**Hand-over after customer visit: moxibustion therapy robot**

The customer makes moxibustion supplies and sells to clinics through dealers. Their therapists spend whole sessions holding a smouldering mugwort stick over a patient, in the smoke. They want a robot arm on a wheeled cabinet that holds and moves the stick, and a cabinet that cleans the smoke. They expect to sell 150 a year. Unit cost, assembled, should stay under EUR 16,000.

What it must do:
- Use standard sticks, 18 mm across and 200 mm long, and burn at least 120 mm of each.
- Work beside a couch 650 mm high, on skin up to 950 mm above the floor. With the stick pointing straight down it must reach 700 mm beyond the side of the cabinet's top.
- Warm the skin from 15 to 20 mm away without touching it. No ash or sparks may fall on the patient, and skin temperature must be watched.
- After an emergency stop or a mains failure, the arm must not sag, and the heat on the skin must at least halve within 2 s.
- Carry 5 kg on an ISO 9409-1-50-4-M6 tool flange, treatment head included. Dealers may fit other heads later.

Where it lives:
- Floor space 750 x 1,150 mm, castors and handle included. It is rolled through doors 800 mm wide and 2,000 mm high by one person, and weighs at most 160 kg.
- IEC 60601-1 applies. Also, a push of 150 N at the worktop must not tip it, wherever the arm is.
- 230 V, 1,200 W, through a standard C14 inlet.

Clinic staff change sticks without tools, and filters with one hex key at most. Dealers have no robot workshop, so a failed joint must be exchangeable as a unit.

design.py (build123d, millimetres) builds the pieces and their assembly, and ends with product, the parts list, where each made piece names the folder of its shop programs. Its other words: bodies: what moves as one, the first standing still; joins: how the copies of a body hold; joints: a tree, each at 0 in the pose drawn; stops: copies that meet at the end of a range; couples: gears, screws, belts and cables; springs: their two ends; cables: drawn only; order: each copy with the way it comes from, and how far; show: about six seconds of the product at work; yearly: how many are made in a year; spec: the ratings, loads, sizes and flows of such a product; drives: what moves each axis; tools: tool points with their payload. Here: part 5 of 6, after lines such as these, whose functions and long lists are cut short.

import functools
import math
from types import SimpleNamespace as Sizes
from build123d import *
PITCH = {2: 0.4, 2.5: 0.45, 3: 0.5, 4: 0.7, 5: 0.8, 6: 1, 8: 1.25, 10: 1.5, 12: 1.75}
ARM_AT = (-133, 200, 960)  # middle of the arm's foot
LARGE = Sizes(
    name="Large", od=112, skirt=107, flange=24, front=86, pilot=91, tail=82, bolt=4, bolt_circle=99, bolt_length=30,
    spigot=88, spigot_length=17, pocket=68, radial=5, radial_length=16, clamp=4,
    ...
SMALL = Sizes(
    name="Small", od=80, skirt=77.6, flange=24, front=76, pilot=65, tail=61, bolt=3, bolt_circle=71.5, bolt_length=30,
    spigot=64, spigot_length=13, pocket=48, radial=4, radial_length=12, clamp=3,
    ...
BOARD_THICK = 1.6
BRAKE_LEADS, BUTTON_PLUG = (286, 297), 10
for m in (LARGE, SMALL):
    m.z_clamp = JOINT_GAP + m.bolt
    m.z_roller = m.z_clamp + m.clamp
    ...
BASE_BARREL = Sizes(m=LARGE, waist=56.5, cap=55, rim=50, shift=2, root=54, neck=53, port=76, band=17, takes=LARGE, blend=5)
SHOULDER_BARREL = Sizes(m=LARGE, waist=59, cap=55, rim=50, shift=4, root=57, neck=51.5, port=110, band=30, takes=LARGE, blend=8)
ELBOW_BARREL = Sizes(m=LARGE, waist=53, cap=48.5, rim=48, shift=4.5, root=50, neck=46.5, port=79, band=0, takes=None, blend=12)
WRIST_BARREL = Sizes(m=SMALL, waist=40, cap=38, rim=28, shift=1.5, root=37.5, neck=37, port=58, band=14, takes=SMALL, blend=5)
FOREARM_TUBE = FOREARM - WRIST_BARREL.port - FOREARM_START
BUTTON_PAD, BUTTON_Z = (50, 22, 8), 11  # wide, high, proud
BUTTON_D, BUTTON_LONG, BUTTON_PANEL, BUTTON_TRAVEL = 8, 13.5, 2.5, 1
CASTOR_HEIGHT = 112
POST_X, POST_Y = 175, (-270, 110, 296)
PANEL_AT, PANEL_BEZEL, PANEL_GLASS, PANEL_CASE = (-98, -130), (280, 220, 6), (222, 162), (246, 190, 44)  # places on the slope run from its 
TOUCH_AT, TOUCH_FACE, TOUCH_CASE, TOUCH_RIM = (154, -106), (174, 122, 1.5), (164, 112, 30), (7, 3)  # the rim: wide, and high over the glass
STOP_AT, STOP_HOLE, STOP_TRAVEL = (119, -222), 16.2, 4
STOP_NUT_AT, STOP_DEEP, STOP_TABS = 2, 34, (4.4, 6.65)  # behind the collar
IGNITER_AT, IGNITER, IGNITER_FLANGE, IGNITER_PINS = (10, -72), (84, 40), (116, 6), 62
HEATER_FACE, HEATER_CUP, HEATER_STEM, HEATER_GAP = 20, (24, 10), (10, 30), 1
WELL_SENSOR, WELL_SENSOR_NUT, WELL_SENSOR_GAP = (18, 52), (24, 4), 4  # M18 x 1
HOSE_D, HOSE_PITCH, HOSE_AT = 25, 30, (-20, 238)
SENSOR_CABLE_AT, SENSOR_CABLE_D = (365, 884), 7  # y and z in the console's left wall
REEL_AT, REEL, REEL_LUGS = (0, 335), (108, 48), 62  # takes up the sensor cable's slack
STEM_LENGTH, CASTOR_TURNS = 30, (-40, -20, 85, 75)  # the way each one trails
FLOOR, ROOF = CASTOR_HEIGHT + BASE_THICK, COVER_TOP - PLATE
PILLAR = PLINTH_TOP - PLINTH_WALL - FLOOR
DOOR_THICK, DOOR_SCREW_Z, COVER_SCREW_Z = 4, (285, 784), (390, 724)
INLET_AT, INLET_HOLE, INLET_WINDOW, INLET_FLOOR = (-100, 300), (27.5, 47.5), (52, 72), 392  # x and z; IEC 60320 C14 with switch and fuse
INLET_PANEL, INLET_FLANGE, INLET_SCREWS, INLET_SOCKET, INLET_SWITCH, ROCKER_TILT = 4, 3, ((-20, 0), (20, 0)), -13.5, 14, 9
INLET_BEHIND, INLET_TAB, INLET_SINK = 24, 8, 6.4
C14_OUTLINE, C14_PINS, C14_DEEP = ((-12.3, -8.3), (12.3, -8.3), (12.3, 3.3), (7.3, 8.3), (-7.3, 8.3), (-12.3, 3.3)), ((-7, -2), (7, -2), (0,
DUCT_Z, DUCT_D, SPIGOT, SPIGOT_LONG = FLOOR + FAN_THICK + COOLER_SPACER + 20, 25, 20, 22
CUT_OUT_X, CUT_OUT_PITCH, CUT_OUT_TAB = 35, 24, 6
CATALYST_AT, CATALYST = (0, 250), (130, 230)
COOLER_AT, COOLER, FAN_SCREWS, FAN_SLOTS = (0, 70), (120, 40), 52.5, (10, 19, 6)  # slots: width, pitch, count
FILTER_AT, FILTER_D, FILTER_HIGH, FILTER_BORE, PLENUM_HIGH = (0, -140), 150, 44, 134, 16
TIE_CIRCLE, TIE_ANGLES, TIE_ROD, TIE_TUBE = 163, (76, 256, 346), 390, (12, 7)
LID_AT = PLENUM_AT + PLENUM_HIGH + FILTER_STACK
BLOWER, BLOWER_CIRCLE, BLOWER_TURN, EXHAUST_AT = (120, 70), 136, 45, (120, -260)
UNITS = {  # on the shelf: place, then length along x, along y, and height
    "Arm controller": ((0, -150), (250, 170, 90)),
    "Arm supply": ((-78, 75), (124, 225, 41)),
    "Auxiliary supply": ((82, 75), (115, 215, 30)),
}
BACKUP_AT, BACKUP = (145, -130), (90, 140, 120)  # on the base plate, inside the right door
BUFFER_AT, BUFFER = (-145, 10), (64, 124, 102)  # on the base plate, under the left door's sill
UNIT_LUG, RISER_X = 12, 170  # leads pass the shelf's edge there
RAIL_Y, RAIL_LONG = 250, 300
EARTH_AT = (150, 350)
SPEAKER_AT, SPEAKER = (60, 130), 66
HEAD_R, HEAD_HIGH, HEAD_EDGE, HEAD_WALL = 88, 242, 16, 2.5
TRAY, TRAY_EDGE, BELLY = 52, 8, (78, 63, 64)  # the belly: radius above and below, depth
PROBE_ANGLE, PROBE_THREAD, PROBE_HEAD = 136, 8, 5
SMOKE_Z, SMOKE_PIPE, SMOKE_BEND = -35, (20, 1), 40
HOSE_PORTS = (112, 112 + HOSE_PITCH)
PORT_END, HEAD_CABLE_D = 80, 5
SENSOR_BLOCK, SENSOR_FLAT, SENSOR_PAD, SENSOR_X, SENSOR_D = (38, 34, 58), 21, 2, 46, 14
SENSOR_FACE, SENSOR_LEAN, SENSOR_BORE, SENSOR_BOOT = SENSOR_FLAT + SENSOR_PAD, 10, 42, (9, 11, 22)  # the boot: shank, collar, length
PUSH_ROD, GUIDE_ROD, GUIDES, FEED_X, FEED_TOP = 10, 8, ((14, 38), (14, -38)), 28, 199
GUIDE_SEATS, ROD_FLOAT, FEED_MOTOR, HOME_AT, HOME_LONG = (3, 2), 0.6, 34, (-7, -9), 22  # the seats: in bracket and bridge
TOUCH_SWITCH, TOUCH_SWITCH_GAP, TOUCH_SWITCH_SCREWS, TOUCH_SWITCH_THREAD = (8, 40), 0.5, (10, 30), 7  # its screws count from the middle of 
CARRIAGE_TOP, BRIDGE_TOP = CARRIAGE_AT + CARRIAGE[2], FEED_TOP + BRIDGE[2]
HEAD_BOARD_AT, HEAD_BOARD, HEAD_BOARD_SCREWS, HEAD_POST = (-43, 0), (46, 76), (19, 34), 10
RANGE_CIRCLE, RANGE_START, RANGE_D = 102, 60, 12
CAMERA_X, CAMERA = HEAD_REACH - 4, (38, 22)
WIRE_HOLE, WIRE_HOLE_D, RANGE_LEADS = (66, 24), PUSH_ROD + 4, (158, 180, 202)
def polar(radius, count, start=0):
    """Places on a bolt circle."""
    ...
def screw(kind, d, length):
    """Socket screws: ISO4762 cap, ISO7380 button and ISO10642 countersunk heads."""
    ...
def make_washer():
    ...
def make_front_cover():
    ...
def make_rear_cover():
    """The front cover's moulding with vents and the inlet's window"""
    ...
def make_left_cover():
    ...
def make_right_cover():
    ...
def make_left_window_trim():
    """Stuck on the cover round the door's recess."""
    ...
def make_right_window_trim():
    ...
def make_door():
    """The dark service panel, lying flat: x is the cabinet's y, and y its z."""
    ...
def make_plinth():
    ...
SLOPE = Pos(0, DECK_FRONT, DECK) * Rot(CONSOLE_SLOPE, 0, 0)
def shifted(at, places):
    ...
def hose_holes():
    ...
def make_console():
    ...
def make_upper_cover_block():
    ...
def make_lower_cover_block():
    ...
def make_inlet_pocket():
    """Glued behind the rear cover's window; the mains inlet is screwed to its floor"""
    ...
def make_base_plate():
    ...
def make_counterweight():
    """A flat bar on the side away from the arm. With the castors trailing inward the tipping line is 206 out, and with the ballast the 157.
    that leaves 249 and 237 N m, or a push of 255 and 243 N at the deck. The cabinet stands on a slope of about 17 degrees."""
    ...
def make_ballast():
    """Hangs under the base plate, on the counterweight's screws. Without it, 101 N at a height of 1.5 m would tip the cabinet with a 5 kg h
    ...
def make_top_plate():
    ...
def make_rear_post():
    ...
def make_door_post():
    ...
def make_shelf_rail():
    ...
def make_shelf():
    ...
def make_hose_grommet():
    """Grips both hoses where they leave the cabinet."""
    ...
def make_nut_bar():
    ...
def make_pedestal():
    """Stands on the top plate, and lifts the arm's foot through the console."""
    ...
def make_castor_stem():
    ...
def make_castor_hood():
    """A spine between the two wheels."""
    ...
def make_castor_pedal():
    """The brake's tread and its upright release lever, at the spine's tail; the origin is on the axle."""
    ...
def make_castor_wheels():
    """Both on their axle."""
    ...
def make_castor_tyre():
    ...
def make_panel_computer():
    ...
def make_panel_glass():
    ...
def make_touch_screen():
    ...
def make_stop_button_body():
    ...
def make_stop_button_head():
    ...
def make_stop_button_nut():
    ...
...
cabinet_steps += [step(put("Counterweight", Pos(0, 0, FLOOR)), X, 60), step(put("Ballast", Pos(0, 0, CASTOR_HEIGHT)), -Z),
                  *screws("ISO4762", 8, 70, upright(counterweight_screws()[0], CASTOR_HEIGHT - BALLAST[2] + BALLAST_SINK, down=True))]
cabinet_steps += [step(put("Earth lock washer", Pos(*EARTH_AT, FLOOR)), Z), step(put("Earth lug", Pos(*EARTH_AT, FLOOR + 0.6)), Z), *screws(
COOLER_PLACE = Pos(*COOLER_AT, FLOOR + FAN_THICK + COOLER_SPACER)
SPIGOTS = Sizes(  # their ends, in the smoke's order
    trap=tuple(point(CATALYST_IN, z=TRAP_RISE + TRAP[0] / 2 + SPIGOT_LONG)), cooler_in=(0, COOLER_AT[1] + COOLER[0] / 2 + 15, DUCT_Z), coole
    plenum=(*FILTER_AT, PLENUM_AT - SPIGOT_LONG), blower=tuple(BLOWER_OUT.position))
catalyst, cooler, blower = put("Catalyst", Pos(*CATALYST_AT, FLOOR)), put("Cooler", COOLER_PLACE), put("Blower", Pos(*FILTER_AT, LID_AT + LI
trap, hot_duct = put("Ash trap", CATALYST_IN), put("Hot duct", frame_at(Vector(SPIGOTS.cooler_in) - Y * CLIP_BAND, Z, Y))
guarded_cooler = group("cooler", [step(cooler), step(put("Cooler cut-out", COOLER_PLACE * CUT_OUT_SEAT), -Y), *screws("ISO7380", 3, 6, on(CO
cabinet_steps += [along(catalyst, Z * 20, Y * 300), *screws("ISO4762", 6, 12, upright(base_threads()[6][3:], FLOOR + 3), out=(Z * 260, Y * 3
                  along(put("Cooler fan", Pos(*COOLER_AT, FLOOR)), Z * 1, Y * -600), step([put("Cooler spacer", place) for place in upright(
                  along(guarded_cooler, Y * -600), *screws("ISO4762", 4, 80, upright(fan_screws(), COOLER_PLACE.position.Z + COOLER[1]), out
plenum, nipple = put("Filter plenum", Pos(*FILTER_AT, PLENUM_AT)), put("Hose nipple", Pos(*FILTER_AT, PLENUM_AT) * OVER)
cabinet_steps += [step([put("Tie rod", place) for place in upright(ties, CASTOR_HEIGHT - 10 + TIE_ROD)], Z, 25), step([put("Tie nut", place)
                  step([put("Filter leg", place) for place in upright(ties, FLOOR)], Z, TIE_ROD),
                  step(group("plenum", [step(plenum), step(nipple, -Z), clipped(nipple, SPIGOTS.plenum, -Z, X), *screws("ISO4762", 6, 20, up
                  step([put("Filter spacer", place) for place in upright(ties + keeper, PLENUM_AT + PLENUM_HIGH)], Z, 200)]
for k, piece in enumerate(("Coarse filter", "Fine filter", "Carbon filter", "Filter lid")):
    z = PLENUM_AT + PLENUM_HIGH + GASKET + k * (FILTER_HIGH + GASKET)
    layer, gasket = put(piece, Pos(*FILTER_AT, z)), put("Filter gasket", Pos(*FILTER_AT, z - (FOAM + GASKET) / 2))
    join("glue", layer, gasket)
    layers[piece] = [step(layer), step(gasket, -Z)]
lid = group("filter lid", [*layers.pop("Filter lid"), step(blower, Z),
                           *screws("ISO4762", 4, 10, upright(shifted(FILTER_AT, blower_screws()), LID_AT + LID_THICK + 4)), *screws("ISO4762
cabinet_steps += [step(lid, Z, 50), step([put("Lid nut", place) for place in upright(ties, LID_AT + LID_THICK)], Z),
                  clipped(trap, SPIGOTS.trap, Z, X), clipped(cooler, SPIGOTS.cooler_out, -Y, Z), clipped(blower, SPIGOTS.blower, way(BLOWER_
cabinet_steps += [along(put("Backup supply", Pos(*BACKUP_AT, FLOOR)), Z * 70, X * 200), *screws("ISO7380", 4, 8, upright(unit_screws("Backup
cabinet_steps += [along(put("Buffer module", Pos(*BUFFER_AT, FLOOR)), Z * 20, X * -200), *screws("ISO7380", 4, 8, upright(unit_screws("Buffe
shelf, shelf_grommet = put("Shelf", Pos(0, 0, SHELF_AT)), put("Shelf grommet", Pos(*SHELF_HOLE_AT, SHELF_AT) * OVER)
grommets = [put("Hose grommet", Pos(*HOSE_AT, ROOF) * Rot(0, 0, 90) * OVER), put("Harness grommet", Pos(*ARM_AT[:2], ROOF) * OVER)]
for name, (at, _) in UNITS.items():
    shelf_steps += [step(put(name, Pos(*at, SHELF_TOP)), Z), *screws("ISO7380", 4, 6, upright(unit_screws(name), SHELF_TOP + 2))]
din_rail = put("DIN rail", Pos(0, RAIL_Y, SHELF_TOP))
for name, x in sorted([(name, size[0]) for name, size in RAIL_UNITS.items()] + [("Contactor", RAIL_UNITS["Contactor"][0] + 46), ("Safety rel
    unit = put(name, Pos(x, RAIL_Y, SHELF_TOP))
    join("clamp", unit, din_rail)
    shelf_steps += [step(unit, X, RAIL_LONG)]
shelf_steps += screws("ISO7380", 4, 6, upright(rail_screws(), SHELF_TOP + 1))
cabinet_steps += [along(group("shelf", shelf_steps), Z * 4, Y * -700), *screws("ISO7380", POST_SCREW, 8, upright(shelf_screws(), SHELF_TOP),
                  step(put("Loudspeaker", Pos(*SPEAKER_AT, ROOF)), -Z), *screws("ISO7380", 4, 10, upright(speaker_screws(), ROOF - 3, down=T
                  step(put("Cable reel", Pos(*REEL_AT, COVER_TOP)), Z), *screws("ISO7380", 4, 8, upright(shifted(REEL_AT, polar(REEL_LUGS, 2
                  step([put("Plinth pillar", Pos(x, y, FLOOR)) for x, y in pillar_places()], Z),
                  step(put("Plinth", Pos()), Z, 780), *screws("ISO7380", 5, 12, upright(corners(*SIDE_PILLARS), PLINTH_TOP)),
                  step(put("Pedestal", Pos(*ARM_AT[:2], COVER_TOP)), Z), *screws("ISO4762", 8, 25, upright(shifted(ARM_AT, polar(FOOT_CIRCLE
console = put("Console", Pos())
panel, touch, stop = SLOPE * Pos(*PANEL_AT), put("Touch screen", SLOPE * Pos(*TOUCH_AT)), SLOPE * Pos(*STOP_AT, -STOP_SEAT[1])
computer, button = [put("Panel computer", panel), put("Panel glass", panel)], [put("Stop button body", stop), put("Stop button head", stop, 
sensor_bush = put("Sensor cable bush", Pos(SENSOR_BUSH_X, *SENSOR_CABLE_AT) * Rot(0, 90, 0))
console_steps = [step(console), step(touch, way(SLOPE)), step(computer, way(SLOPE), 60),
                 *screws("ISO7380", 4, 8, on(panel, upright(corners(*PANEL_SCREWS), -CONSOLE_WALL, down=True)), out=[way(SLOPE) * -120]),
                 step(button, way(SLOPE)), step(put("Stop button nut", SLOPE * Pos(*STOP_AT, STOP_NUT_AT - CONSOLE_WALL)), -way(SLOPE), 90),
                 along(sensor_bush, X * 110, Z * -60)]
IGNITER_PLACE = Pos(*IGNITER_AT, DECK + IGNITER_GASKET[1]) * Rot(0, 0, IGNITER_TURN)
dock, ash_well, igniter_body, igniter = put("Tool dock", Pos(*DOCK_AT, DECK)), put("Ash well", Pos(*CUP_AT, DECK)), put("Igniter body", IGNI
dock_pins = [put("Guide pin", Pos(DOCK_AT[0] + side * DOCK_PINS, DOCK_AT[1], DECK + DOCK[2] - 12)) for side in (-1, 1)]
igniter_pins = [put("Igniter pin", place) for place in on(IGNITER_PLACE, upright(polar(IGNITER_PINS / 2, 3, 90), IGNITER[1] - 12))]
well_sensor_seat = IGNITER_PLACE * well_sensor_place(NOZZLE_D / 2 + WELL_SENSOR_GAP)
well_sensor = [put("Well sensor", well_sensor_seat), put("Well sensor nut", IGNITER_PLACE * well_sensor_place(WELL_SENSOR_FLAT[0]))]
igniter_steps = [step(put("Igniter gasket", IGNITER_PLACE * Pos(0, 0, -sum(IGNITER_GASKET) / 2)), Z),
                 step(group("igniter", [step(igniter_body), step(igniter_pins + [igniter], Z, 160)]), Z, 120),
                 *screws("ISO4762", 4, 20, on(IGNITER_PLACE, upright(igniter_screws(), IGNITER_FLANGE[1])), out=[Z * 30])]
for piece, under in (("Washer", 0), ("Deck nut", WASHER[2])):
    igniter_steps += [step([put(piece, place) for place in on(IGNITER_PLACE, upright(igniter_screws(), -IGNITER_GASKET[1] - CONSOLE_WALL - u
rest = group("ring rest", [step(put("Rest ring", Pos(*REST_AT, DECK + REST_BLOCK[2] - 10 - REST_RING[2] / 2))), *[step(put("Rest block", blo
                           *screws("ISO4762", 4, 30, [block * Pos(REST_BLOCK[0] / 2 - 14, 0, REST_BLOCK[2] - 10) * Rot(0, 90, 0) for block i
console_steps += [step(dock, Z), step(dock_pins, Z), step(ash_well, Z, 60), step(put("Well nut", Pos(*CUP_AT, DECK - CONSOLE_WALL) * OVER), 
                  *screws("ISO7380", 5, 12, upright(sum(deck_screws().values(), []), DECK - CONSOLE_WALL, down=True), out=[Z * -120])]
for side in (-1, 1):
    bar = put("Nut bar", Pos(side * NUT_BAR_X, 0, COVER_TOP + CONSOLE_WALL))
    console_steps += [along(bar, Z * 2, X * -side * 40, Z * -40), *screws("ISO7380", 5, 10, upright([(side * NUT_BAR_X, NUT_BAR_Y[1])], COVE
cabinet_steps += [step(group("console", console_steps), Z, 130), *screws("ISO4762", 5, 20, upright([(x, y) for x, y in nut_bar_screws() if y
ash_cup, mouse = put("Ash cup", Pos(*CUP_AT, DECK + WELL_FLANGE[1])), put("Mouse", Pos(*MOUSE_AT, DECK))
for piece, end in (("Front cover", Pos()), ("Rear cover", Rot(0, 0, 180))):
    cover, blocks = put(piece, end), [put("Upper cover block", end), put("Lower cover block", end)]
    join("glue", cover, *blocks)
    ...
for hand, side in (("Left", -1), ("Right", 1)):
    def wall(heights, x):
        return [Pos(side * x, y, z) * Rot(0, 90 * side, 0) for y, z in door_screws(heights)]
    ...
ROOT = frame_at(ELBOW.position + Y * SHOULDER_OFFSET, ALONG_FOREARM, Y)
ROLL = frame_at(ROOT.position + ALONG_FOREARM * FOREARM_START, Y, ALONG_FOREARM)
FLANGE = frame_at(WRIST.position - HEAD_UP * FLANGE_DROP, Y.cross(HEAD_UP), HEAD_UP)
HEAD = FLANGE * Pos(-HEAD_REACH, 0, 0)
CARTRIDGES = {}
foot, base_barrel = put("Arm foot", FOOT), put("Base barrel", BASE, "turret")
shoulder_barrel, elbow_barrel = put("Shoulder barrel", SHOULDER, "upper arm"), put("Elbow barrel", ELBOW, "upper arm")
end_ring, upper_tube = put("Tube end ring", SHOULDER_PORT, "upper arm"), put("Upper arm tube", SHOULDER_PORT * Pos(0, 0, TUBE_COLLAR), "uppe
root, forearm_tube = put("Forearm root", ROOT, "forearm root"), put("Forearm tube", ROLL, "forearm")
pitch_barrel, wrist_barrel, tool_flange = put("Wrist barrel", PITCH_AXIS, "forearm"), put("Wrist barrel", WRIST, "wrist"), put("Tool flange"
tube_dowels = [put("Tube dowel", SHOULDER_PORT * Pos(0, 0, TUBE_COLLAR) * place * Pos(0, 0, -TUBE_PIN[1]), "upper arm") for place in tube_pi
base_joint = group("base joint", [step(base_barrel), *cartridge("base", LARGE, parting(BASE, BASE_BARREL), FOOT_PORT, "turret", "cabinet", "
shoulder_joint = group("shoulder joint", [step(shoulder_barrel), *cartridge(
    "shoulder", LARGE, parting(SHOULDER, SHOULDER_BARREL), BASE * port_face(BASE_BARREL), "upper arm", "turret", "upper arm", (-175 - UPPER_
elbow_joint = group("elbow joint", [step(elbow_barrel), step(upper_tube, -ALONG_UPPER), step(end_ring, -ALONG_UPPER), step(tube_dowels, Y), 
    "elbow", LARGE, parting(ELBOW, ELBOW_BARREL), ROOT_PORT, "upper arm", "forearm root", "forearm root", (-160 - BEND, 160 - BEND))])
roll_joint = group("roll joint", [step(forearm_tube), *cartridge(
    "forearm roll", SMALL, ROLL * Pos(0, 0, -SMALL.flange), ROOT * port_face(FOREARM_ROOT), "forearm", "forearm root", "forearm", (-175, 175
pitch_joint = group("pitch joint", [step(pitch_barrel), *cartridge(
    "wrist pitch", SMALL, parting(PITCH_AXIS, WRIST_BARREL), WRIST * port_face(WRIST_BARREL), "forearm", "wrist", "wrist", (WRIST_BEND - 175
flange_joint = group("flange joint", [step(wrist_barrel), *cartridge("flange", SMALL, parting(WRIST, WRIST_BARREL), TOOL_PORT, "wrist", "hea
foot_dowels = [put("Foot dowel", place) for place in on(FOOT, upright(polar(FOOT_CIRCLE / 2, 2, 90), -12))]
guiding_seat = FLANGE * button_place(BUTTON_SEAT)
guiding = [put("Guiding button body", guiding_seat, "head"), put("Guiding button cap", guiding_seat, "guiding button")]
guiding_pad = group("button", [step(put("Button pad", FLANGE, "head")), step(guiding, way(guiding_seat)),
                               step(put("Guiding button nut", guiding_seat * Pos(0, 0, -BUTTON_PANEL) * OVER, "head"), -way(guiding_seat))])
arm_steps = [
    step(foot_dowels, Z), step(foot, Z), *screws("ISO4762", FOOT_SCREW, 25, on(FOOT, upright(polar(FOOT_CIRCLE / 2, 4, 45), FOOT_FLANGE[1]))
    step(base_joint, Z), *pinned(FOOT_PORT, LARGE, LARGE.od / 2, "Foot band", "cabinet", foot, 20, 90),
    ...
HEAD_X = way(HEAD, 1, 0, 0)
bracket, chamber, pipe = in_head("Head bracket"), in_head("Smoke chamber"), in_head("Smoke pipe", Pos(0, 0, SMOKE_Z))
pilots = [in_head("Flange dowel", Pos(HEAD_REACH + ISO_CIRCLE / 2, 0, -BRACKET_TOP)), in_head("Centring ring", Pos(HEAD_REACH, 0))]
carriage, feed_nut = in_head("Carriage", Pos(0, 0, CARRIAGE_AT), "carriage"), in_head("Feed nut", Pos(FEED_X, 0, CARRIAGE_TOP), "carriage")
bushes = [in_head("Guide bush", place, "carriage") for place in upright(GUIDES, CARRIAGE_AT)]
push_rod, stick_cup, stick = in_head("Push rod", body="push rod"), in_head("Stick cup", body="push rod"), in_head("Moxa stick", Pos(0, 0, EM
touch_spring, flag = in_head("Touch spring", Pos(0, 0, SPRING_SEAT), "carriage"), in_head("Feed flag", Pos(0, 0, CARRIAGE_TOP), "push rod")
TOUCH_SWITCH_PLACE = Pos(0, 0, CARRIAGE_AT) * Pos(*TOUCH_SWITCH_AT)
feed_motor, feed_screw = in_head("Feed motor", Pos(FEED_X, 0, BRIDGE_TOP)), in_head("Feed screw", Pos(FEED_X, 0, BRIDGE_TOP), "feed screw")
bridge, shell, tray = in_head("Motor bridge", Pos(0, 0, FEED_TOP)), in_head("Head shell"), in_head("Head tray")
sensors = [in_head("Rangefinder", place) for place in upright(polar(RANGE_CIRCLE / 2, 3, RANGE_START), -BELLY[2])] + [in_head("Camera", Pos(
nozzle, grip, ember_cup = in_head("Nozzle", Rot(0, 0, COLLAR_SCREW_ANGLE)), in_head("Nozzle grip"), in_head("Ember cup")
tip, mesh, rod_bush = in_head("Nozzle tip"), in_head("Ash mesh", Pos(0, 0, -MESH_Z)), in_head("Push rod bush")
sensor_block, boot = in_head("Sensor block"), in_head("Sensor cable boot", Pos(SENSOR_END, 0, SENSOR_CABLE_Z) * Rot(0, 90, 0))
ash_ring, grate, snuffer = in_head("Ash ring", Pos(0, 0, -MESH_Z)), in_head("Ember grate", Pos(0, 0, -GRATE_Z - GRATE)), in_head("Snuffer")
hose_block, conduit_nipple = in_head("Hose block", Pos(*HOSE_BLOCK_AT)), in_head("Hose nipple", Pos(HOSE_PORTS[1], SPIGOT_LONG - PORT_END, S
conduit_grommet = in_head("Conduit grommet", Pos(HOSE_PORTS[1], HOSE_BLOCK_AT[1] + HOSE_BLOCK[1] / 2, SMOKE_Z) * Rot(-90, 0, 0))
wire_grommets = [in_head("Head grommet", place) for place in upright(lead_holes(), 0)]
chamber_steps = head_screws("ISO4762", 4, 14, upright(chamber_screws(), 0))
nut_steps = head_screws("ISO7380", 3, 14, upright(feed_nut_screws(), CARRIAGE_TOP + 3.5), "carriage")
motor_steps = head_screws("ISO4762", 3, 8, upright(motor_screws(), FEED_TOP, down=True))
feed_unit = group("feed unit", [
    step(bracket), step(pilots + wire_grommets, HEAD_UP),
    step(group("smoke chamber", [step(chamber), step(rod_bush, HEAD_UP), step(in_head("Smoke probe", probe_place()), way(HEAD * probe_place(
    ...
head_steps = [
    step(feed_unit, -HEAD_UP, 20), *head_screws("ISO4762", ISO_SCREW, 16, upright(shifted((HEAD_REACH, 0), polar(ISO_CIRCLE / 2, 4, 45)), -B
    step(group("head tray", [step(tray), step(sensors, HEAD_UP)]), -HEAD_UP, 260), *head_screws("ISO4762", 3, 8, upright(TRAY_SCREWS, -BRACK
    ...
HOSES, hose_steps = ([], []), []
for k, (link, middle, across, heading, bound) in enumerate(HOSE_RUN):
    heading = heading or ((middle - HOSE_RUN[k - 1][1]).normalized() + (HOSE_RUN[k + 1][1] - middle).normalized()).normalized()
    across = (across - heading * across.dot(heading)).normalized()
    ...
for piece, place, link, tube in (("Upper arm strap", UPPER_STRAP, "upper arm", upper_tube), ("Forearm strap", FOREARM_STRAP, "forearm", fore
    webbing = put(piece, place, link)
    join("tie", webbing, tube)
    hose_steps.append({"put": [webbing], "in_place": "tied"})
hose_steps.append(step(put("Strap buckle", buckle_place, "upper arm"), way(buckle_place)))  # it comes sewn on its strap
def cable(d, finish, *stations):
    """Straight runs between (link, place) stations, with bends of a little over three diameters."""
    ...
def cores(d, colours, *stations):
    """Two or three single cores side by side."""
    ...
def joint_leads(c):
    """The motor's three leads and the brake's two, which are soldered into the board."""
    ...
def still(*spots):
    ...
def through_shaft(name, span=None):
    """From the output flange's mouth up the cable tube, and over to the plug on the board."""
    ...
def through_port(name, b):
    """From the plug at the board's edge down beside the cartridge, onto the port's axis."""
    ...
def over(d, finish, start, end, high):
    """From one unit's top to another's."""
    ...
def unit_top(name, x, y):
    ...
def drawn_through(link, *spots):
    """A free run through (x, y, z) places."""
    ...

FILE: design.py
# Supply rails
#   230 V, 5.3 A: C14 inlet with a switch and a 6.3 A fuse in each pole -> terminal block with a fuse for each branch -> arm supply (4 A), auxiliary supply (2 A),
#       and through the heater relay and the cooler's cut-out the catalyst (300 W, 2 A).
#       Earth goes from the terminal block to the frame's stud, and in each mains lead to its unit's case. No mains leaves the frame.
#   48 V, 12.5 A: arm supply, with the buffer module across its output -> two contactors in series -> fuse block: 10 A for the arm controller, the harness and the six drive boards, one after the other;
#       3.15 A for the igniter relay and the igniter (100 W), which glows for 90 s at most, and only while the well sensor sees the ember cup.
#       The harness has two cores of 1.5 mm2 as far as the elbow; beyond it each pole is a pair of FEP cores of 0.34 mm2 (AWG 22), drawn as one, with a contact each.
#       The controller keeps it to 9 A, and the wrist to 4 A. Its screened pair for CAN ends in 120 ohms on the flange joint's board.
#   24 V, 8.8 A: auxiliary supply -> backup supply (2.2 Ah) -> fuse block: 6.3 A for arm controller (logic), both screens, blower and cooler fan; 2 A for the head board,
#       whose feed motor has a core of its own, through the second safety relay's delayed contact. Both safety relays hang on the backup supply too, each with a fuse of its own.
# Each drive board runs its motor (three phases; 8.2 A, 23 A peak in the large joints, 4.4 A and 9 A in the small; the bus carries only their power), opens its brake (24 V by pulsing, 0.4 A),
#   reads both encoder rings with its own two read heads, and talks CAN over the harness. The output's ring is absolute, so the arm knows where it is when it is switched on.
#   The flange joint's board also reads the guiding button.
# The stop button's two contacts open the first safety relay. The controller closes the brakes at once, while the motors still hold the arm;
#   0.2 s later the relay's delayed contacts drop both contactors, even if a brake fails, and the igniter goes out.
#   The controller stops the blower, and the feed draws the ember back by 18 into the snuffer's throat, in 1 s; that leaves 0.4 of its heat until it is out.
#   After 2 s the second relay's delayed contact cuts the feed motor's core (stop category 1). Head board, smoke probe and skin thermometer watch on, and the loudspeaker calls the operator. The fan runs on.
# In a power cut the backup supply signals to the controller, and carries the 24 V for 20 minutes: the same stop follows, and the buffer module carries the 48 V for 0.2 s.
#   While that module charges, in the first minute after switching on, the controller keeps the brakes closed. The head board also draws the ember back by itself when CAN falls silent;
#   if the head's own fuse blows, the arm lifts the nozzle off the patient. With the brakes closed, the cabinet is rolled away from the couch.
# The head board, fed and addressed through the wire conduit, drives the feed motor (1.2 A), and reads home switch, touch switch, smoke probe and the three rangefinders; the camera's lead passes it.
#   The feed finds its zero at the home switch, and the stick's end by lowering it onto the grate at 5 mm/s until the touch switch opens. Going down, the driver is set to a third of its current.
#   The skin thermometer has the pale cable of its own to the controller, through the reel.
# Smoke: the blower draws about 50 l/min up the nozzle, which leaves the head at about 65 C; the trap takes the ash, the catalyst brings it to 300 C, and the cooler to under 50 C.
#   The controller watches the fan's speed, and the cut-out opens at 70 C by itself.
WIRE, THIN, HARNESS = LARGE.wire, SMALL.wire, ("red plastic", "black plastic", "grey plastic")  # 48 V, 0 V and CAN
INLET = (-INLET_AT[0], INLET_FLOOR, INLET_AT[1])
INLET_TABS = (INLET[0], INLET[1] - INLET_BEHIND - INLET_TAB, INLET[2] + INLET_SOCKET + C14_PINS[2][1])
PLUGS = UNITS["Arm controller"][0][1] + 70  # y of the controller's row of sockets
HEAD_BOARD_TOP = HEAD_POST + BOARD_THICK
WELL_SENSOR_BEND = point(well_sensor_seat, z=WELL_SENSOR[1] + 20)
TOUCH_LEAD, TOUCH_LOOP = TOUCH_SWITCH[1] - TOUCH_SWITCH[0] / 2, 135  # the loop rolls up with the carriage, beside the bridge
CABLES = [
    *cores(WIRE, HARNESS, *still(unit_top("Arm controller", -110, 70), (-110, PLUGS, 730), (*ARM_AT[:2], 730)), *through_shaft("base")),
    *cores(WIRE, HARNESS, *through_port("base", BASE_BARREL), *through_shaft("shoulder")),
    *cores(WIRE, HARNESS, *through_port("shoulder", SHOULDER_BARREL), *through_port("elbow", ELBOW_BARREL)[::-1]),
    *cores(THIN, HARNESS, *through_shaft("elbow")[::-1], ("forearm root", ROOT.position), *through_shaft("forearm roll")),
    *cores(THIN, HARNESS, ("forearm", point(CARTRIDGES["forearm roll"].seat, 20, 0, SMALL.z_board + BOARD_THICK + 2)), ("forearm", point(CARTRIDGES["forearm roll"].seat, 20, 0, SMALL.z_board + 30)),
          ("forearm", point(ROLL, z=FOREARM_TUBE - 20)), *through_port("wrist pitch", WRIST_BARREL)[::-1]),
    *cores(THIN, HARNESS, *through_shaft("wrist pitch")[::-1], *through_port("flange", WRIST_BARREL)[::-1]),
    *cores(1.4, ("grey plastic", "white plastic"), *through_shaft("flange", BUTTON_PLUG)[::-1], ("head", point(FLANGE, z=BUTTON_Z)), ("head", point(guiding_seat, z=-BUTTON_LONG))),
    *[lead for c in CARTRIDGES.values() for lead in joint_leads(c)],
    {"d": HOSE_D, "finish": "black rubber", "through": HOSES[0]},
    {"d": HOSE_D, "finish": "black silicone", "through": [["cabinet", [*SPIGOTS.trap[:2], z], [0, 0, 1]] for z in (SPIGOTS.trap[2], 670)] + HOSES[1]},
    {"d": SENSOR_CABLE_D, "finish": "light grey plastic", "through": [
        ["head", listed(point(HEAD, x, 0, SENSOR_CABLE_Z)), listed(HEAD_X)] for x in (SENSOR_X + 6, SENSOR_END + SENSOR_BOOT[2])]
        + drawn_through("head", (-750, 66, 1362), (-712, 70, 1344), (-676, 85, 1283), (-660, 110, 1197))[1:-1]
        + drawn_through("cabinet", (-676, 85, 1283), (-660, 110, 1197), (-625, 140, 1107), (-555, 190, 1012), (-449, 265, 909), (-351, 340, 876), (-280, 365, 884))[1:-1]
        + [["cabinet", [x, *SENSOR_CABLE_AT], [1, 0, 0]] for x in (-285, -math.sqrt((REEL[0] / 2) ** 2 - (SENSOR_CABLE_AT[0] - REEL_AT[1]) ** 2))]},
    cable(4, "light grey plastic", *still((*shifted(REEL_AT, polar(REEL[0] / 2, 1, -60))[0], 884), (45, 258, 884), (45, 258, 770), (40, PLUGS, 770), unit_top("Arm controller", 40, 70))),
    cable(DUCT_D, "grey silicone", *still(SPIGOTS.cooler_out, (*FILTER_AT, DUCT_Z), SPIGOTS.plenum)),
    cable(DUCT_D, "grey silicone", *still(SPIGOTS.blower, (*EXHAUST_AT, SPIGOTS.blower[2]), (*EXHAUST_AT, CASTOR_HEIGHT))),
    {"d": 9, "finish": "black rubber", "through": [["cabinet", [INLET[0], INLET[1] + dy, INLET[2] + INLET_SOCKET], [0, 1, 0]] for dy in (37, 70)]
        + drawn_through("cabinet", (100, 462, 286), (130, 560, 200), (300, 700, 20), (520, 710, 5), (615, 640, 5), (600, 525, 5), (464, 286, 5), (419, 95, 5), (403, -70, 5))[1:]},
    {"d": 3, "finish": "dark grey plastic", "through": drawn_through(  # drains static to the floor, from the left door's corner screw
        "cabinet", (-201, POST_Y[0], DOOR_SCREW_Z[0]), (-235, POST_Y[0], DOOR_SCREW_Z[0]), (-266, -275, 270), (-290, -285, 230), (-301, -305, 155), (-310, -330, 66), (-316, -350, 10), (-303, -383, 2), (-262, -392, 2))},
    cable(7, "grey plastic", *still(INLET_TABS, (INLET[0], 335, INLET_TABS[2]), (INLET[0], 335, 690), (-100, RAIL_Y + 10, 690), unit_top("Terminal block", -15, 10))),
    cable(3, "green plastic", *still(unit_top("Terminal block", -22, -10), (-107, RAIL_Y - 10, 630), (-107, EARTH_AT[1], 630), (-107, EARTH_AT[1], FLOOR + 3), (EARTH_AT[0] - 17, EARTH_AT[1], FLOOR + 3))),
    over(5, "grey plastic", unit_top("Terminal block", -5, -10), unit_top("Arm supply", -30, 105), 640),
    over(5, "grey plastic", unit_top("Terminal block", 5, -10), unit_top("Auxiliary supply", 30, 100), 675),
    over(5, "grey plastic", unit_top("Terminal block", 10, 10), unit_top("Heater relay", 4, 10), 705),
    over(6, "red plastic", unit_top("Arm supply", 30, 105), unit_top("Contactor", -10, -10), 662),
    over(4, "red plastic", unit_top("Contactor", 10, 10), unit_top("Contactor", 40, 10), 652),
    over(6, "red plastic", unit_top("Contactor", 58, 0), unit_top("Fuse block", -7, 11), 675),
    over(6, "red plastic", unit_top("Fuse block", -7, -11), unit_top("Arm controller", 70, 70), 720),
    over(4, "red plastic", unit_top("Fuse block", 6, 0), unit_top("Igniter relay", 0, 0), 645),
    over(3, "blue plastic", unit_top("Safety relay", 0, 10), unit_top("Contactor", -10, 10), 670),
    over(3, "blue plastic", unit_top("Safety relay", 5, 0), unit_top("Contactor", 46, 0), 680),
    over(3, "blue plastic", unit_top("Safety relay", -5, 0), unit_top("Arm controller", -65, 70), 698),
    over(3, "blue plastic", unit_top("Safety relay", -9, 5), unit_top("Safety relay", -84, -5), 670),
    over(3, "blue plastic", unit_top("Safety relay", -90, -10), unit_top("Arm controller", -90, 70), 684),
    over(6, "red plastic", (-RISER_X, BUFFER_AT[1] + 20, FLOOR + BUFFER[2]), unit_top("Arm supply", -40, -85), 625),
    over(3, "blue plastic", unit_top("Heater relay", -4, -10), unit_top("Arm controller", 55, 70), 686),
    over(3, "blue plastic", unit_top("Igniter relay", -4, -10), unit_top("Arm controller", 85, 70), 696),
    over(4, "blue plastic", unit_top("Fuse block", 9, 12), unit_top("Arm controller", 100, 70), 670),
    *[over(d, "blue plastic", (RISER_X, BACKUP_AT[1] + y, FLOOR + BACKUP[2]), end, high) for d, y, end, high in (
        (4, 60, unit_top("Auxiliary supply", 45, -100), 615), (4, 48, unit_top("Fuse block", 3, -13), 635), (3, -48, unit_top("Safety relay", 5, -10), 710), (3, -60, unit_top("Arm controller", 115, -40), 665))],
    cable(4, "yellow plastic", *still(point(stop, *STOP_TABS, -STOP_DEEP), point(stop, *STOP_TABS, -56), (STOP_AT[0], -285, 866), (STOP_AT[0], -285, 780), (-45, RAIL_Y - 10, 750), unit_top("Safety relay", -5, -10))),
    cable(6, "black plastic", *still(point(SLOPE, *PANEL_AT, -PANEL_CASE[2]), point(SLOPE, *PANEL_AT, -150), (-80, -200, 720), unit_top("Arm controller", -80, -50))),

    cable(5, "black plastic", *still(point(SLOPE, TOUCH_AT[0] - 55, TOUCH_AT[1], -TOUCH_CASE[2]), point(SLOPE, TOUCH_AT[0] - 55, TOUCH_AT[1], -150), (80, -200, 720), unit_top("Arm controller", 80, -50))),
    cable(4, "white silicone", *still(point(IGNITER_PLACE, z=HEATER_SEAT - HEATER_STEM[1]), (*IGNITER_AT, 795), (*unit_top("Igniter relay", 4, -10)[:2], 795), unit_top("Igniter relay", 4, -10))),
    cable(4, "black plastic", *still(point(well_sensor_seat, z=WELL_SENSOR[1]), WELL_SENSOR_BEND, WELL_SENSOR_BEND - Z * 190, (-10, PLUGS, 690), unit_top("Arm controller", -10, 70))),
    *[cable(2.5, "white silicone", *still(*[point(COOLER_PLACE * CUT_OUT_SEAT, tab, 0, z) for z in (20, COOLER_AT[1] - COOLER[0] / 2 - y)], (166, y, DUCT_Z), (166, y, top),
                                          (*unit_top("Heater relay", 0, at)[:2], top), unit_top("Heater relay", 0, at)))
      for tab, y, top, at in ((-CUT_OUT_TAB, -32, 734, 2), (CUT_OUT_TAB, -28, 730, -2))],
    cable(5, "white silicone", *still(unit_top("Heater relay", -4, 10), (*unit_top("Heater relay", -4, 10)[:2], 660), (60, 345, 660), (60, 345, 400), (30, CATALYST_AT[1], 400), (30, CATALYST_AT[1], FLOOR + CATALYST[1]))),
    cable(4, "black plastic", *still(unit_top("Arm controller", 30, -75), (30, -225, 670), (30, -320, 670), (30, -320, 495), (0, -240, 495), (0, -215, LID_AT + 64), (0, FILTER_AT[1] - 26, LID_AT + 64))),
    cable(3, "black plastic", *still(unit_top("Arm controller", 115, 25), (115, -125, 665), (RISER_X, 0, 665), (RISER_X, 0, FLOOR + 12), (RISER_X, COOLER_AT[1], FLOOR + 12), (COOLER[0] / 2, COOLER_AT[1], FLOOR + 12))),
    cable(3, "black plastic", *still((*SPEAKER_AT, ROOF - 33), (*SPEAKER_AT, 715), (15, PLUGS, 715), unit_top("Arm controller", 15, 70))),
    cable(6, "grey plastic", *still((*hose_holes()[0], ROOF - 20), (*hose_holes()[0], 790), (-30, 120, 730), (-30, PLUGS, 730), unit_top("Arm controller", -30, 70))),
    cable(HEAD_CABLE_D, "grey plastic", *[("head", point(HEAD, *spot)) for spot in ((HOSE_PORTS[1], -PORT_END, SMOKE_Z), (HOSE_PORTS[1], WIRE_HOLE[1] - 2.5, SMOKE_Z), (WIRE_HOLE[0], WIRE_HOLE[1] - 2.5, SMOKE_Z), (WIRE_HOLE[0], WIRE_HOLE[1] - 2.5, 40),
                                                                       (40, 64, 62), (-43, 56, 62), (-43, 28, 40), (-43, 28, HEAD_BOARD_TOP))]),
    cable(4, "black plastic", *[("head", point(HEAD, *spot)) for spot in ((-43, -30, HEAD_BOARD_TOP), (-43, -30, BRIDGE_TOP + 20), (-25, 0, BRIDGE_TOP + 20), (FEED_X - 21.15, 0, BRIDGE_TOP + 20))]),
    cable(4, "black plastic", *[("head", point(HEAD, *spot)) for spot in ((CAMERA_X - CAMERA[0] / 2, 0, HEAD_WALL - TRAY + 6), (150, 0, HEAD_WALL - TRAY + 6), (120, WIRE_HOLE[1] + 2.5, HEAD_WALL - TRAY + 6),
          (WIRE_HOLE[0], WIRE_HOLE[1] + 2.5, HEAD_WALL - TRAY + 6), (WIRE_HOLE[0], WIRE_HOLE[1] + 2.5, 50), (40, 64, 72), (-52, 56, 72), (-52, 28, 46), (-52, 28, HEAD_BOARD_TOP))]),
    *[cable(4, "grey plastic", *[("head", point(HEAD, *spot)) for spot in ((x, y, 30 - BELLY[2]), *[(x, y, -19), (-44, 1.06 * y, -19), (*up, -19)] * (abs(y) > 1), (*up, HEAD_POST))])
      for (x, y), up in zip(polar(RANGE_CIRCLE / 2, 3, RANGE_START), range_leads())],
    cable(2.5, "white silicone", *[("head", point(HEAD, *spot)) for spot in (point(probe_place(), z=PROBE_HEAD), (*lead_holes()[-1], SMOKE_Z), (*lead_holes()[-1], HEAD_POST))]),
    cable(3, "black plastic", *[("head", point(HEAD, *spot)) for spot in ((*HOME_AT, FEED_TOP + HOME_LONG), (*HOME_AT, BRIDGE_TOP + 29), (-59, -10, BRIDGE_TOP + 29), (-59, -10, HEAD_BOARD_TOP))]),
    cable(3, "black plastic", *[("carriage", point(HEAD * TOUCH_SWITCH_PLACE, y=y)) for y in (TOUCH_LEAD, TOUCH_LEAD + 11)],
          *[("head", point(HEAD, *spot)) for spot in ((TOUCH_SWITCH_AT[0], TOUCH_LEAD + 11, TOUCH_LOOP), (-59, 10, TOUCH_LOOP), (-59, 10, HEAD_BOARD_TOP))]),
]


def thread(d, start, end, male=False, pitch=None):
    return {"male": male, "d": d, "pitch": pitch or PITCH[d], "from": list(start), "to": list(end)}


def post_threads(d, length, stud, deep):
    return [thread(d, (0, 0, 0), (0, 0, -stud), male=True), thread(d, (0, 0, length), (0, 0, length - deep))]


def made(folder, material, finish, **more):
    return {"folder": folder, "material": material, "finish": finish, **more}


def bought(name, material, finish, grams, **more):
    return {"bought": name, "material": material, "finish": finish, "grams": grams, **more}


def copies(name, piece):
    return [place * piece for place in PLACES[name]]


if __name__ == "__main__":
    assembly = Compound(children=[
        *copies("Base plate", make_base_plate()),  # Base plate
        *copies("Top plate", make_top_plate()),  # Top plate
        *copies("Door post", make_door_post()),  # Door post
        *copies("Rear post", make_rear_post()),  # Rear post
        *copies("Shelf rail", make_shelf_rail()),  # Shelf rail
        *copies("Shelf", make_shelf()),  # Shelf
        *copies("Counterweight", make_counterweight()),  # Counterweight
        *copies("Ballast", make_ballast()),  # Ballast
        *copies("Nut bar", make_nut_bar()),  # Nut bar
        *copies("Pedestal", make_pedestal()),  # Pedestal
        *copies("Plinth", make_plinth()),  # Plinth
        *copies("Console", make_console()),  # Console
        *copies("Front cover", make_front_cover()),  # Front cover
        *copies("Rear cover", make_rear_cover()),  # Rear cover
        *copies("Left cover", make_left_cover()),  # Left cover
        *copies("Right cover", make_right_cover()),  # Right cover
        *copies("Left window trim", make_left_window_trim()),  # Left window trim
        *copies("Right window trim", make_right_window_trim()),  # Right window trim
        *copies("Door", make_door()),  # Door
        *copies("Upper cover block", make_upper_cover_block()),  # Upper cover block
        *copies("Lower cover block", make_lower_cover_block()),  # Lower cover block
        *copies("Inlet pocket", make_inlet_pocket()),  # Inlet pocket
        *copies("Castor stem", make_castor_stem()),  # Castor stem
        *copies("Castor hood", make_castor_hood()),  # Castor hood
        *copies("Castor pedal", make_castor_pedal()),  # Castor pedal
        *copies("Castor wheels", make_castor_wheels()),  # Castor wheels
        *copies("Castor tyre", make_castor_tyre()),  # Castor tyre
        *copies("Castor nut", make_castor_nut()),  # Castor nut
        *copies("Tie nut", make_tie_nut()),  # Tie nut
        *copies("Inlet nut", make_inlet_nut()),  # Inlet nut
        *copies("Deck nut", make_deck_nut()),  # Deck nut
        *copies("Lid nut", make_lid_nut()),  # Lid nut
        *copies("Washer", make_washer()),  # Washer
        *copies("Tie rod", make_tie_rod()),  # Tie rod
        *copies("Plinth pillar", make_plinth_pillar()),  # Plinth pillar
        *copies("Head board post", make_head_board_post()),  # Head board post
        *copies("Catalyst", make_catalyst()),  # Catalyst
        *copies("Ash trap", make_ash_trap()),  # Ash trap
        *copies("Hot duct", make_hot_duct()),  # Hot duct
        *copies("Cooler fan", make_cooler_fan()),  # Cooler fan
        *copies("Cooler", make_cooler()),  # Cooler
        *copies("Cooler spacer", make_cooler_spacer()),  # Cooler spacer
        *copies("Cooler cut-out", make_cooler_cut_out()),  # Cooler cut-out
        *copies("Filter plenum", make_filter_plenum()),  # Filter plenum
        *copies("Filter lid", make_filter_lid()),  # Filter lid
        *copies("Filter leg", make_filter_leg()),  # Filter leg
        *copies("Filter spacer", make_filter_spacer()),  # Filter spacer
        *copies("Hose nipple", make_hose_nipple()),  # Hose nipple
        *copies("Hose clip", make_hose_clip()),  # Hose clip
        *copies("Coarse filter", make_coarse_filter()),  # Coarse filter
        *copies("Fine filter", make_fine_filter()),  # Fine filter
        *copies("Carbon filter", make_carbon_filter()),  # Carbon filter
        *copies("Hose grommet", make_hose_grommet()),  # Hose grommet
        *copies("Shelf grommet", make_shelf_grommet()),  # Shelf grommet
        *copies("Harness grommet", make_harness_grommet()),  # Harness grommet
        *copies("Sensor cable bush", make_sensor_cable_bush()),  # Sensor cable bush
        *copies("Conduit grommet", make_conduit_grommet()),  # Conduit grommet
        *copies("Head grommet", make_head_grommet()),  # Head grommet
        *copies("Filter gasket", make_filter_gasket()),  # Filter gasket
        *copies("Blower", make_blower()),  # Blower
        *copies("Arm controller", make_arm_controller()),  # Arm controller
        *copies("Arm supply", make_arm_supply()),  # Arm supply
        *copies("Auxiliary supply", make_auxiliary_supply()),  # Auxiliary supply
        *copies("Backup supply", make_backup_supply()),  # Backup supply
        *copies("Buffer module", make_buffer_module()),  # Buffer module
        *copies("DIN rail", make_din_rail()),  # DIN rail
        *copies("Terminal block", make_terminal_block()),  # Terminal block
        *copies("Safety relay", make_safety_relay()),  # Safety relay
        *copies("Contactor", make_contactor()),  # Contactor
        *copies("Heater relay", make_heater_relay()),  # Heater relay
        *copies("Igniter relay", make_igniter_relay()),  # Igniter relay
        *copies("Fuse block", make_fuse_block()),  # Fuse block
        *copies("Cable reel", make_cable_reel()),  # Cable reel
        *copies("Earth lock washer", make_earth_lock_washer()),  # Earth lock washer
        *copies("Earth lug", make_earth_lug()),  # Earth lug
        *copies("Loudspeaker", make_loudspeaker()),  # Loudspeaker
        *copies("Mains inlet", make_mains_inlet()),  # Mains inlet
        *copies("Mains rocker", make_mains_rocker()),  # Mains rocker
        *copies("Mains plug", make_mains_plug()),  # Mains plug
        *copies("Panel computer", make_panel_computer()),  # Panel computer
        *copies("Panel glass", make_panel_glass()),  # Panel glass
        *copies("Touch screen", make_touch_screen()),  # Touch screen
        *copies("Stop button body", make_stop_button_body()),  # Stop button body
        *copies("Stop button head", make_stop_button_head()),  # Stop button head
        *copies("Stop button nut", make_stop_button_nut()),  # Stop button nut
        *copies("Stop button contacts", make_stop_button_contacts()),  # Stop button contacts
        *copies("Tool dock", make_tool_dock()),  # Tool dock
        *copies("Igniter body", make_igniter_body()),  # Igniter body
        *copies("Rest ring", make_rest_ring()),  # Rest ring
        *copies("Rest block", make_rest_block()),  # Rest block
        *copies("Ash cup", make_ash_cup()),  # Ash cup
        *copies("Ash well", make_ash_well()),  # Ash well
        *copies("Well nut", make_well_nut()),  # Well nut
        *copies("Igniter gasket", make_igniter_gasket()),  # Igniter gasket
        *copies("Well sensor", make_well_sensor()),  # Well sensor
        *copies("Well sensor nut", make_well_sensor_nut()),  # Well sensor nut
        *copies("Igniter", make_igniter()),  # Igniter
        *copies("Guide pin", make_guide_pin()),  # Guide pin
        *copies("Igniter pin", make_igniter_pin()),  # Igniter pin
        *copies("Foot dowel", make_foot_dowel()),  # Foot dowel
        *copies("Flange dowel", make_flange_dowel()),  # Flange dowel
        *copies("Tube dowel", make_tube_dowel()),  # Tube dowel
        *copies("Mouse", make_mouse()),  # Mouse
        *copies("Arm foot", make_arm_foot()),  # Arm foot
        *copies("Upper arm tube", make_upper_arm_tube()),  # Upper arm tube
        *copies("Tube end ring", make_tube_end_ring()),  # Tube end ring
        *copies("Forearm tube", make_forearm_tube()),  # Forearm tube
        *copies("Tool flange", make_tool_flange()),  # Tool flange
        *copies("Base barrel", make_base_barrel()),  # Base barrel
        *copies("Shoulder barrel", make_shoulder_barrel()),  # Shoulder barrel
        *copies("Elbow barrel", make_elbow_barrel()),  # Elbow barrel
        *copies("Forearm root", make_forearm_root()),  # Forearm root
        *copies("Wrist barrel", make_wrist_barrel()),  # Wrist barrel
        *copies("Large cap", make_large_cap()),  # Large cap
        *copies("Elbow cap", make_elbow_cap()),  # Elbow cap
        *copies("Small cap", make_small_cap()),  # Small cap
        *copies("Foot band", make_foot_band()),  # Foot band
        *copies("Large band", make_large_band()),  # Large band
        *copies("Shoulder band", make_shoulder_band()),  # Shoulder band
        *copies("Forearm band", make_forearm_band()),  # Forearm band
        *copies("Wrist band", make_wrist_band()),  # Wrist band
        *copies("Light ring", make_light_ring()),  # Light ring
        *copies("Button pad", make_button_pad()),  # Button pad
        *copies("Guiding button body", make_guiding_button_body()),  # Guiding button body
        *copies("Guiding button cap", make_guiding_button_cap()),  # Guiding button cap
        *copies("Guiding button nut", make_guiding_button_nut()),  # Guiding button nut
        *copies("Large cartridge body", make_large_cartridge_body()),  # Large cartridge body
        *copies("Large clamp ring", make_large_clamp_ring()),  # Large clamp ring
        *copies("Large output flange", make_large_output_flange()),  # Large output flange
        *copies("Large clamp disc", make_large_clamp_disc()),  # Large clamp disc
        *copies("Large cable tube", make_large_cable_tube()),  # Large cable tube
        *copies("Large brake seat", make_large_brake_seat()),  # Large brake seat
        *copies("Large rotor shaft", make_large_rotor_shaft()),  # Large rotor shaft
        *copies("Large drive board", make_large_drive_board()),  # Large drive board
        *copies("Large circular spline", make_large_circular_spline()),  # Large circular spline
        *copies("Large flexspline", make_large_flexspline()),  # Large flexspline
        *copies("Large wave generator", make_large_wave_generator()),  # Large wave generator
        *copies("Shoulder circular spline", make_shoulder_circular_spline()),  # Shoulder circular spline
        *copies("Shoulder flexspline", make_shoulder_flexspline()),  # Shoulder flexspline
        *copies("Shoulder wave generator", make_shoulder_wave_generator()),  # Shoulder wave generator
        *copies("Large stator", make_large_stator()),  # Large stator
        *copies("Large rotor", make_large_rotor()),  # Large rotor
        *copies("Large output bearing outer race", make_large_output_bearing_outer_race()),  # Large output bearing outer race
        *copies("Large output bearing inner race", make_large_output_bearing_inner_race()),  # Large output bearing inner race
        *copies("Large shaft bearing inner ring", make_large_shaft_bearing_inner_ring()),  # Large shaft bearing inner ring
        *copies("Large shaft bearing outer ring", make_large_shaft_bearing_outer_ring()),  # Large shaft bearing outer ring
        *copies("Large brake", make_large_brake()),  # Large brake
        *copies("Large brake disc", make_large_brake_disc()),  # Large brake disc
        *copies("Large motor encoder ring", make_large_motor_encoder_ring()),  # Large motor encoder ring
        *copies("Large output encoder ring", make_large_output_encoder_ring()),  # Large output encoder ring
        *copies("Large output seal", make_large_output_seal()),  # Large output seal
        *copies("Large shaft seal", make_large_shaft_seal()),  # Large shaft seal
        *copies("Large tube seal", make_large_tube_seal()),  # Large tube seal
        *copies("Large lead bush", make_large_lead_bush()),  # Large lead bush
        *copies("Large wave washer", make_large_wave_washer()),  # Large wave washer
        *copies("Large cup dowel", make_large_cup_dowel()),  # Large cup dowel
        *copies("Large diamond pin", make_large_diamond_pin()),  # Large diamond pin
        *copies("Large board post", make_large_board_post()),  # Large board post
        *copies("Small cartridge body", make_small_cartridge_body()),  # Small cartridge body
        *copies("Small clamp ring", make_small_clamp_ring()),  # Small clamp ring
        *copies("Small output flange", make_small_output_flange()),  # Small output flange
        *copies("Small clamp disc", make_small_clamp_disc()),  # Small clamp disc
        *copies("Small cable tube", make_small_cable_tube()),  # Small cable tube

        *copies("Small brake seat", make_small_brake_seat()),  # Small brake seat
        *copies("Small rotor shaft", make_small_rotor_shaft()),  # Small rotor shaft
        *copies("Small drive board", make_small_drive_board()),  # Small drive board
        *copies("Small circular spline", make_small_circular_spline()),  # Small circular spline
        *copies("Small flexspline", make_small_flexspline()),  # Small flexspline
        *copies("Small wave generator", make_small_wave_generator()),  # Small wave generator
        *copies("Small stator", make_small_stator()),  # Small stator
        *copies("Small rotor", make_small_rotor()),  # Small rotor
        *copies("Small output bearing outer race", make_small_output_bearing_outer_race()),  # Small output bearing outer race
        *copies("Small output bearing inner race", make_small_output_bearing_inner_race()),  # Small output bearing inner race
        *copies("Small shaft bearing inner ring", make_small_shaft_bearing_inner_ring()),  # Small shaft bearing inner ring
        *copies("Small shaft bearing outer ring", make_small_shaft_bearing_outer_ring()),  # Small shaft bearing outer ring
        *copies("Small brake", make_small_brake()),  # Small brake
        *copies("Small brake disc", make_small_brake_disc()),  # Small brake disc
        *copies("Small motor encoder ring", make_small_motor_encoder_ring()),  # Small motor encoder ring
        *copies("Small output encoder ring", make_small_output_encoder_ring()),  # Small output encoder ring
        *copies("Small output seal", make_small_output_seal()),  # Small output seal
        *copies("Small shaft seal", make_small_shaft_seal()),  # Small shaft seal
        *copies("Small tube seal", make_small_tube_seal()),  # Small tube seal
        *copies("Small lead bush", make_small_lead_bush()),  # Small lead bush
        *copies("Small wave washer", make_small_wave_washer()),  # Small wave washer
        *copies("Small cup dowel", make_small_cup_dowel()),  # Small cup dowel
        *copies("Small diamond pin", make_small_diamond_pin()),  # Small diamond pin
        *copies("Small board post", make_small_board_post()),  # Small board post
        *copies("Encoder read head", make_encoder_read_head()),  # Encoder read head
        *copies("Motor read head", make_motor_read_head()),  # Motor read head
        *copies("Head bracket", make_head_bracket()),  # Head bracket
        *copies("Centring ring", make_centring_ring()),  # Centring ring
        *copies("Head shell", make_head_shell()),  # Head shell
        *copies("Head tray", make_head_tray()),  # Head tray
        *copies("Smoke chamber", make_smoke_chamber()),  # Smoke chamber
        *copies("Nozzle holder", make_nozzle_holder()),  # Nozzle holder
        *copies("Nozzle collar", make_nozzle_collar()),  # Nozzle collar
        *copies("Collar stay", make_collar_stay()),  # Collar stay
        *copies("Sensor block", make_sensor_block()),  # Sensor block
        *copies("Sensor pad", make_sensor_pad()),  # Sensor pad
        *copies("Sensor cable boot", make_sensor_cable_boot()),  # Sensor cable boot
        *copies("Hose block", make_hose_block()),  # Hose block
        *copies("Carriage", make_carriage()),  # Carriage
        *copies("Motor bridge", make_motor_bridge()),  # Motor bridge
        *copies("Smoke pipe", make_smoke_pipe()),  # Smoke pipe
        *copies("Ash mesh", make_ash_mesh()),  # Ash mesh
        *copies("Ash ring", make_ash_ring()),  # Ash ring
        *copies("Ember grate", make_ember_grate()),  # Ember grate
        *copies("Snuffer", make_snuffer()),  # Snuffer
        *copies("Nozzle", make_nozzle()),  # Nozzle
        *copies("Ember cup", make_ember_cup()),  # Ember cup
        *copies("Push rod", make_push_rod()),  # Push rod
        *copies("Stick cup", make_stick_cup()),  # Stick cup
        *copies("Guide rod", make_guide_rod()),  # Guide rod
        *copies("Heat break", make_heat_break()),  # Heat break
        *copies("Nozzle tip", make_nozzle_tip()),  # Nozzle tip
        *copies("Nozzle grip", make_nozzle_grip()),  # Nozzle grip
        *copies("Head board", make_head_board()),  # Head board
        *copies("Set screw", make_set_screw()),  # Set screw
        *copies("Guide bush", make_guide_bush()),  # Guide bush
        *copies("Push rod bush", make_push_rod_bush()),  # Push rod bush
        *copies("Smoke probe", make_smoke_probe()),  # Smoke probe
        *copies("Home switch", make_home_switch()),  # Home switch
        *copies("Home switch nut", make_home_switch_nut()),  # Home switch nut
        *copies("Touch switch", make_touch_switch()),  # Touch switch
        *copies("Touch spring", make_touch_spring()),  # Touch spring
        *copies("Feed flag", make_feed_flag()),  # Feed flag
        *copies("Skin thermometer", make_skin_thermometer()),  # Skin thermometer
        *copies("Rangefinder", make_rangefinder()),  # Rangefinder
        *copies("Camera", make_camera()),  # Camera
        *copies("Sensor knob", make_sensor_knob()),  # Sensor knob
        *copies("Tray thumb screw", make_tray_thumb_screw()),  # Tray thumb screw
        *copies("Moxa stick", make_moxa_stick()),  # Moxa stick
        *copies("Feed motor", make_feed_motor()),  # Feed motor
        *copies("Feed screw", make_feed_screw()),  # Feed screw
        *copies("Feed nut", make_feed_nut()),  # Feed nut
        *copies("Hose strap", make_hose_strap()),  # Hose strap
        *copies("Upper arm strap", make_upper_arm_strap()),  # Upper arm strap
        *copies("Forearm strap", make_forearm_strap()),  # Forearm strap
        *copies("Strap buckle", make_strap_buckle()),  # Strap buckle
        *copies("Countersunk screw M2.5x8", screw("ISO10642", 2.5, 8)),  # Countersunk screw M2.5x8
        *copies("Countersunk screw M3x10", screw("ISO10642", 3, 10)),  # Countersunk screw M3x10
        *copies("Countersunk screw M4x12", screw("ISO10642", 4, 12)),  # Countersunk screw M4x12
        *copies("Countersunk screw M5x16", screw("ISO10642", 5, 16)),  # Countersunk screw M5x16
        *copies("Countersunk screw M5x20", screw("ISO10642", 5, 20)),  # Countersunk screw M5x20
        *copies("Cap screw M2.5x6", screw("ISO4762", 2.5, 6)),  # Cap screw M2.5x6
        *copies("Cap screw M2.5x8", screw("ISO4762", 2.5, 8)),  # Cap screw M2.5x8
        *copies("Cap screw M2.5x12", screw("ISO4762", 2.5, 12)),  # Cap screw M2.5x12
        *copies("Cap screw M3x8", screw("ISO4762", 3, 8)),  # Cap screw M3x8
        *copies("Cap screw M3x12", screw("ISO4762", 3, 12)),  # Cap screw M3x12
        *copies("Cap screw M3x14", screw("ISO4762", 3, 14)),  # Cap screw M3x14
        *copies("Cap screw M3x30", screw("ISO4762", 3, 30)),  # Cap screw M3x30
        *copies("Cap screw M4x6", screw("ISO4762", 4, 6)),  # Cap screw M4x6
        *copies("Cap screw M4x10", screw("ISO4762", 4, 10)),  # Cap screw M4x10
        *copies("Cap screw M4x12", screw("ISO4762", 4, 12)),  # Cap screw M4x12
        *copies("Cap screw M4x14", screw("ISO4762", 4, 14)),  # Cap screw M4x14
        *copies("Cap screw M4x16", screw("ISO4762", 4, 16)),  # Cap screw M4x16
        *copies("Cap screw M4x20", screw("ISO4762", 4, 20)),  # Cap screw M4x20
        *copies("Cap screw M4x30", screw("ISO4762", 4, 30)),  # Cap screw M4x30
        *copies("Cap screw M4x40", screw("ISO4762", 4, 40)),  # Cap screw M4x40
        *copies("Cap screw M4x80", screw("ISO4762", 4, 80)),  # Cap screw M4x80
        *copies("Cap screw M5x12", screw("ISO4762", 5, 12)),  # Cap screw M5x12
        *copies("Cap screw M5x20", screw("ISO4762", 5, 20)),  # Cap screw M5x20
        *copies("Cap screw M5x30", screw("ISO4762", 5, 30)),  # Cap screw M5x30
        *copies("Cap screw M6x8", screw("ISO4762", 6, 8)),  # Cap screw M6x8
        *copies("Cap screw M6x12", screw("ISO4762", 6, 12)),  # Cap screw M6x12
        *copies("Cap screw M6x16", screw("ISO4762", 6, 16)),  # Cap screw M6x16
        *copies("Cap screw M6x20", screw("ISO4762", 6, 20)),  # Cap screw M6x20
        *copies("Cap screw M8x25", screw("ISO4762", 8, 25)),  # Cap screw M8x25
        *copies("Cap screw M8x70", screw("ISO4762", 8, 70)),  # Cap screw M8x70
        *copies("Button screw M2.5x6", screw("ISO7380", 2.5, 6)),  # Button screw M2.5x6
        *copies("Button screw M3x6", screw("ISO7380", 3, 6)),  # Button screw M3x6
        *copies("Button screw M3x8", screw("ISO7380", 3, 8)),  # Button screw M3x8
        *copies("Button screw M3x14", screw("ISO7380", 3, 14)),  # Button screw M3x14
        *copies("Button screw M4x6", screw("ISO7380", 4, 6)),  # Button screw M4x6
        *copies("Button screw M4x8", screw("ISO7380", 4, 8)),  # Button screw M4x8
        *copies("Button screw M4x10", screw("ISO7380", 4, 10)),  # Button screw M4x10
        *copies("Button screw M4x14", screw("ISO7380", 4, 14)),  # Button screw M4x14
        *copies("Button screw M5x10", screw("ISO7380", 5, 10)),  # Button screw M5x10
        *copies("Button screw M5x12", screw("ISO7380", 5, 12)),  # Button screw M5x12
    ])

product = {
    "name": "Moxibustion therapy robot",
    "yearly": 150,
    "pieces": {
        "Base plate": made("base_plate", "mild steel S235", "dark grey paint"),
        "Top plate": made("top_plate", "mild steel S235", "dark grey paint"),
        "Door post": made("door_post", "mild steel S235", "dark grey paint"),
        "Rear post": made("rear_post", "mild steel S235", "dark grey paint"),
        "Shelf rail": made("shelf_rail", "mild steel S235", "dark grey paint"),
        "Shelf": made("shelf", "mild steel S235", "zinc steel"),
        "Nut bar": made("nut_bar", "mild steel S235", "zinc steel"),
        "Pedestal": made("pedestal", "aluminium 6061-T6", "aluminium"),
        "Plinth": made("plinth", "ABS", "#858c8a plastic"),
        "Console": made("console", "PP V0", "#9aa19c plastic"),
        "Front cover": made("front_cover", "ABS V0", "#eeede6 plastic"),
        "Rear cover": made("rear_cover", "ABS V0", "#eeede6 plastic"),
        "Left cover": made("left_cover", "ABS V0", "#eeede6 plastic"),
        "Right cover": made("right_cover", "ABS V0", "#eeede6 plastic"),
        "Left window trim": bought("self-adhesive trim strip 9 x 2, cut to 2050", "TPE", "#5c5f5d plastic", 40),
        "Right window trim": bought("self-adhesive trim strip 9 x 2, cut to 2050", "TPE", "#5c5f5d plastic", 40),
        "Door": made("door", "PC V0", "#16181c plastic"),
        "Upper cover block": made("upper_cover_block", "ABS", "white plastic"),
        "Lower cover block": made("lower_cover_block", "ABS", "white plastic"),
        "Inlet pocket": made("inlet_pocket", "ABS V0", "white plastic"),
        "Castor stem": bought("twin-wheel medical castor 76, M12 x 30, brake, 80 kg", "zinc steel", "zinc steel", 70, threads=[thread(12, (0, 0, 0), (0, 0, STEM_LENGTH), male=True)]),
        "Castor hood": bought("twin-wheel medical castor 76, M12 x 30, brake, 80 kg", "pa6", "#e6e6e6 plastic", 108),
        "Castor pedal": bought("twin-wheel medical castor 76, M12 x 30, brake, 80 kg", "pa6", "#6d7275 plastic", 12),
        "Castor wheels": bought("twin-wheel medical castor 76, M12 x 30, brake, 80 kg", "pa6", "#e6e6e6 plastic", 140),
        "Castor tyre": bought("twin-wheel medical castor 76, M12 x 30, brake, 80 kg", "polyurethane", "#2a2a2c plastic", 35),
        "Castor nut": {"bought": "ISO7040 M12"},
        "Tie nut": {"bought": "ISO7040 M6"},
        "Inlet nut": {"bought": "ISO4032 M3"},
        "Deck nut": {"bought": "ISO10511 M4"},
        "Lid nut": {"bought": "DIN466 M6"},
        "Washer": {"bought": "ISO7089 M4"},
        "Tie rod": {"bought": f"ROD M6x{TIE_ROD}"},
        "Plinth pillar": bought(f"male-female hexagon standoff M5 x {PILLAR} + 8", "zinc steel", "zinc steel", 42, threads=post_threads(5, PILLAR, 8, 12)),
        "Head board post": bought(f"male-female hexagon standoff M3 x {HEAD_POST} + 6", "brass", "brass", 2, threads=post_threads(3, HEAD_POST, 6, 7)),
        "Catalyst": bought("insulated smoke catalyst with heater 230 V 300 W, thermostat and thermal fuse", "stainless steel", "stainless steel", 4500),
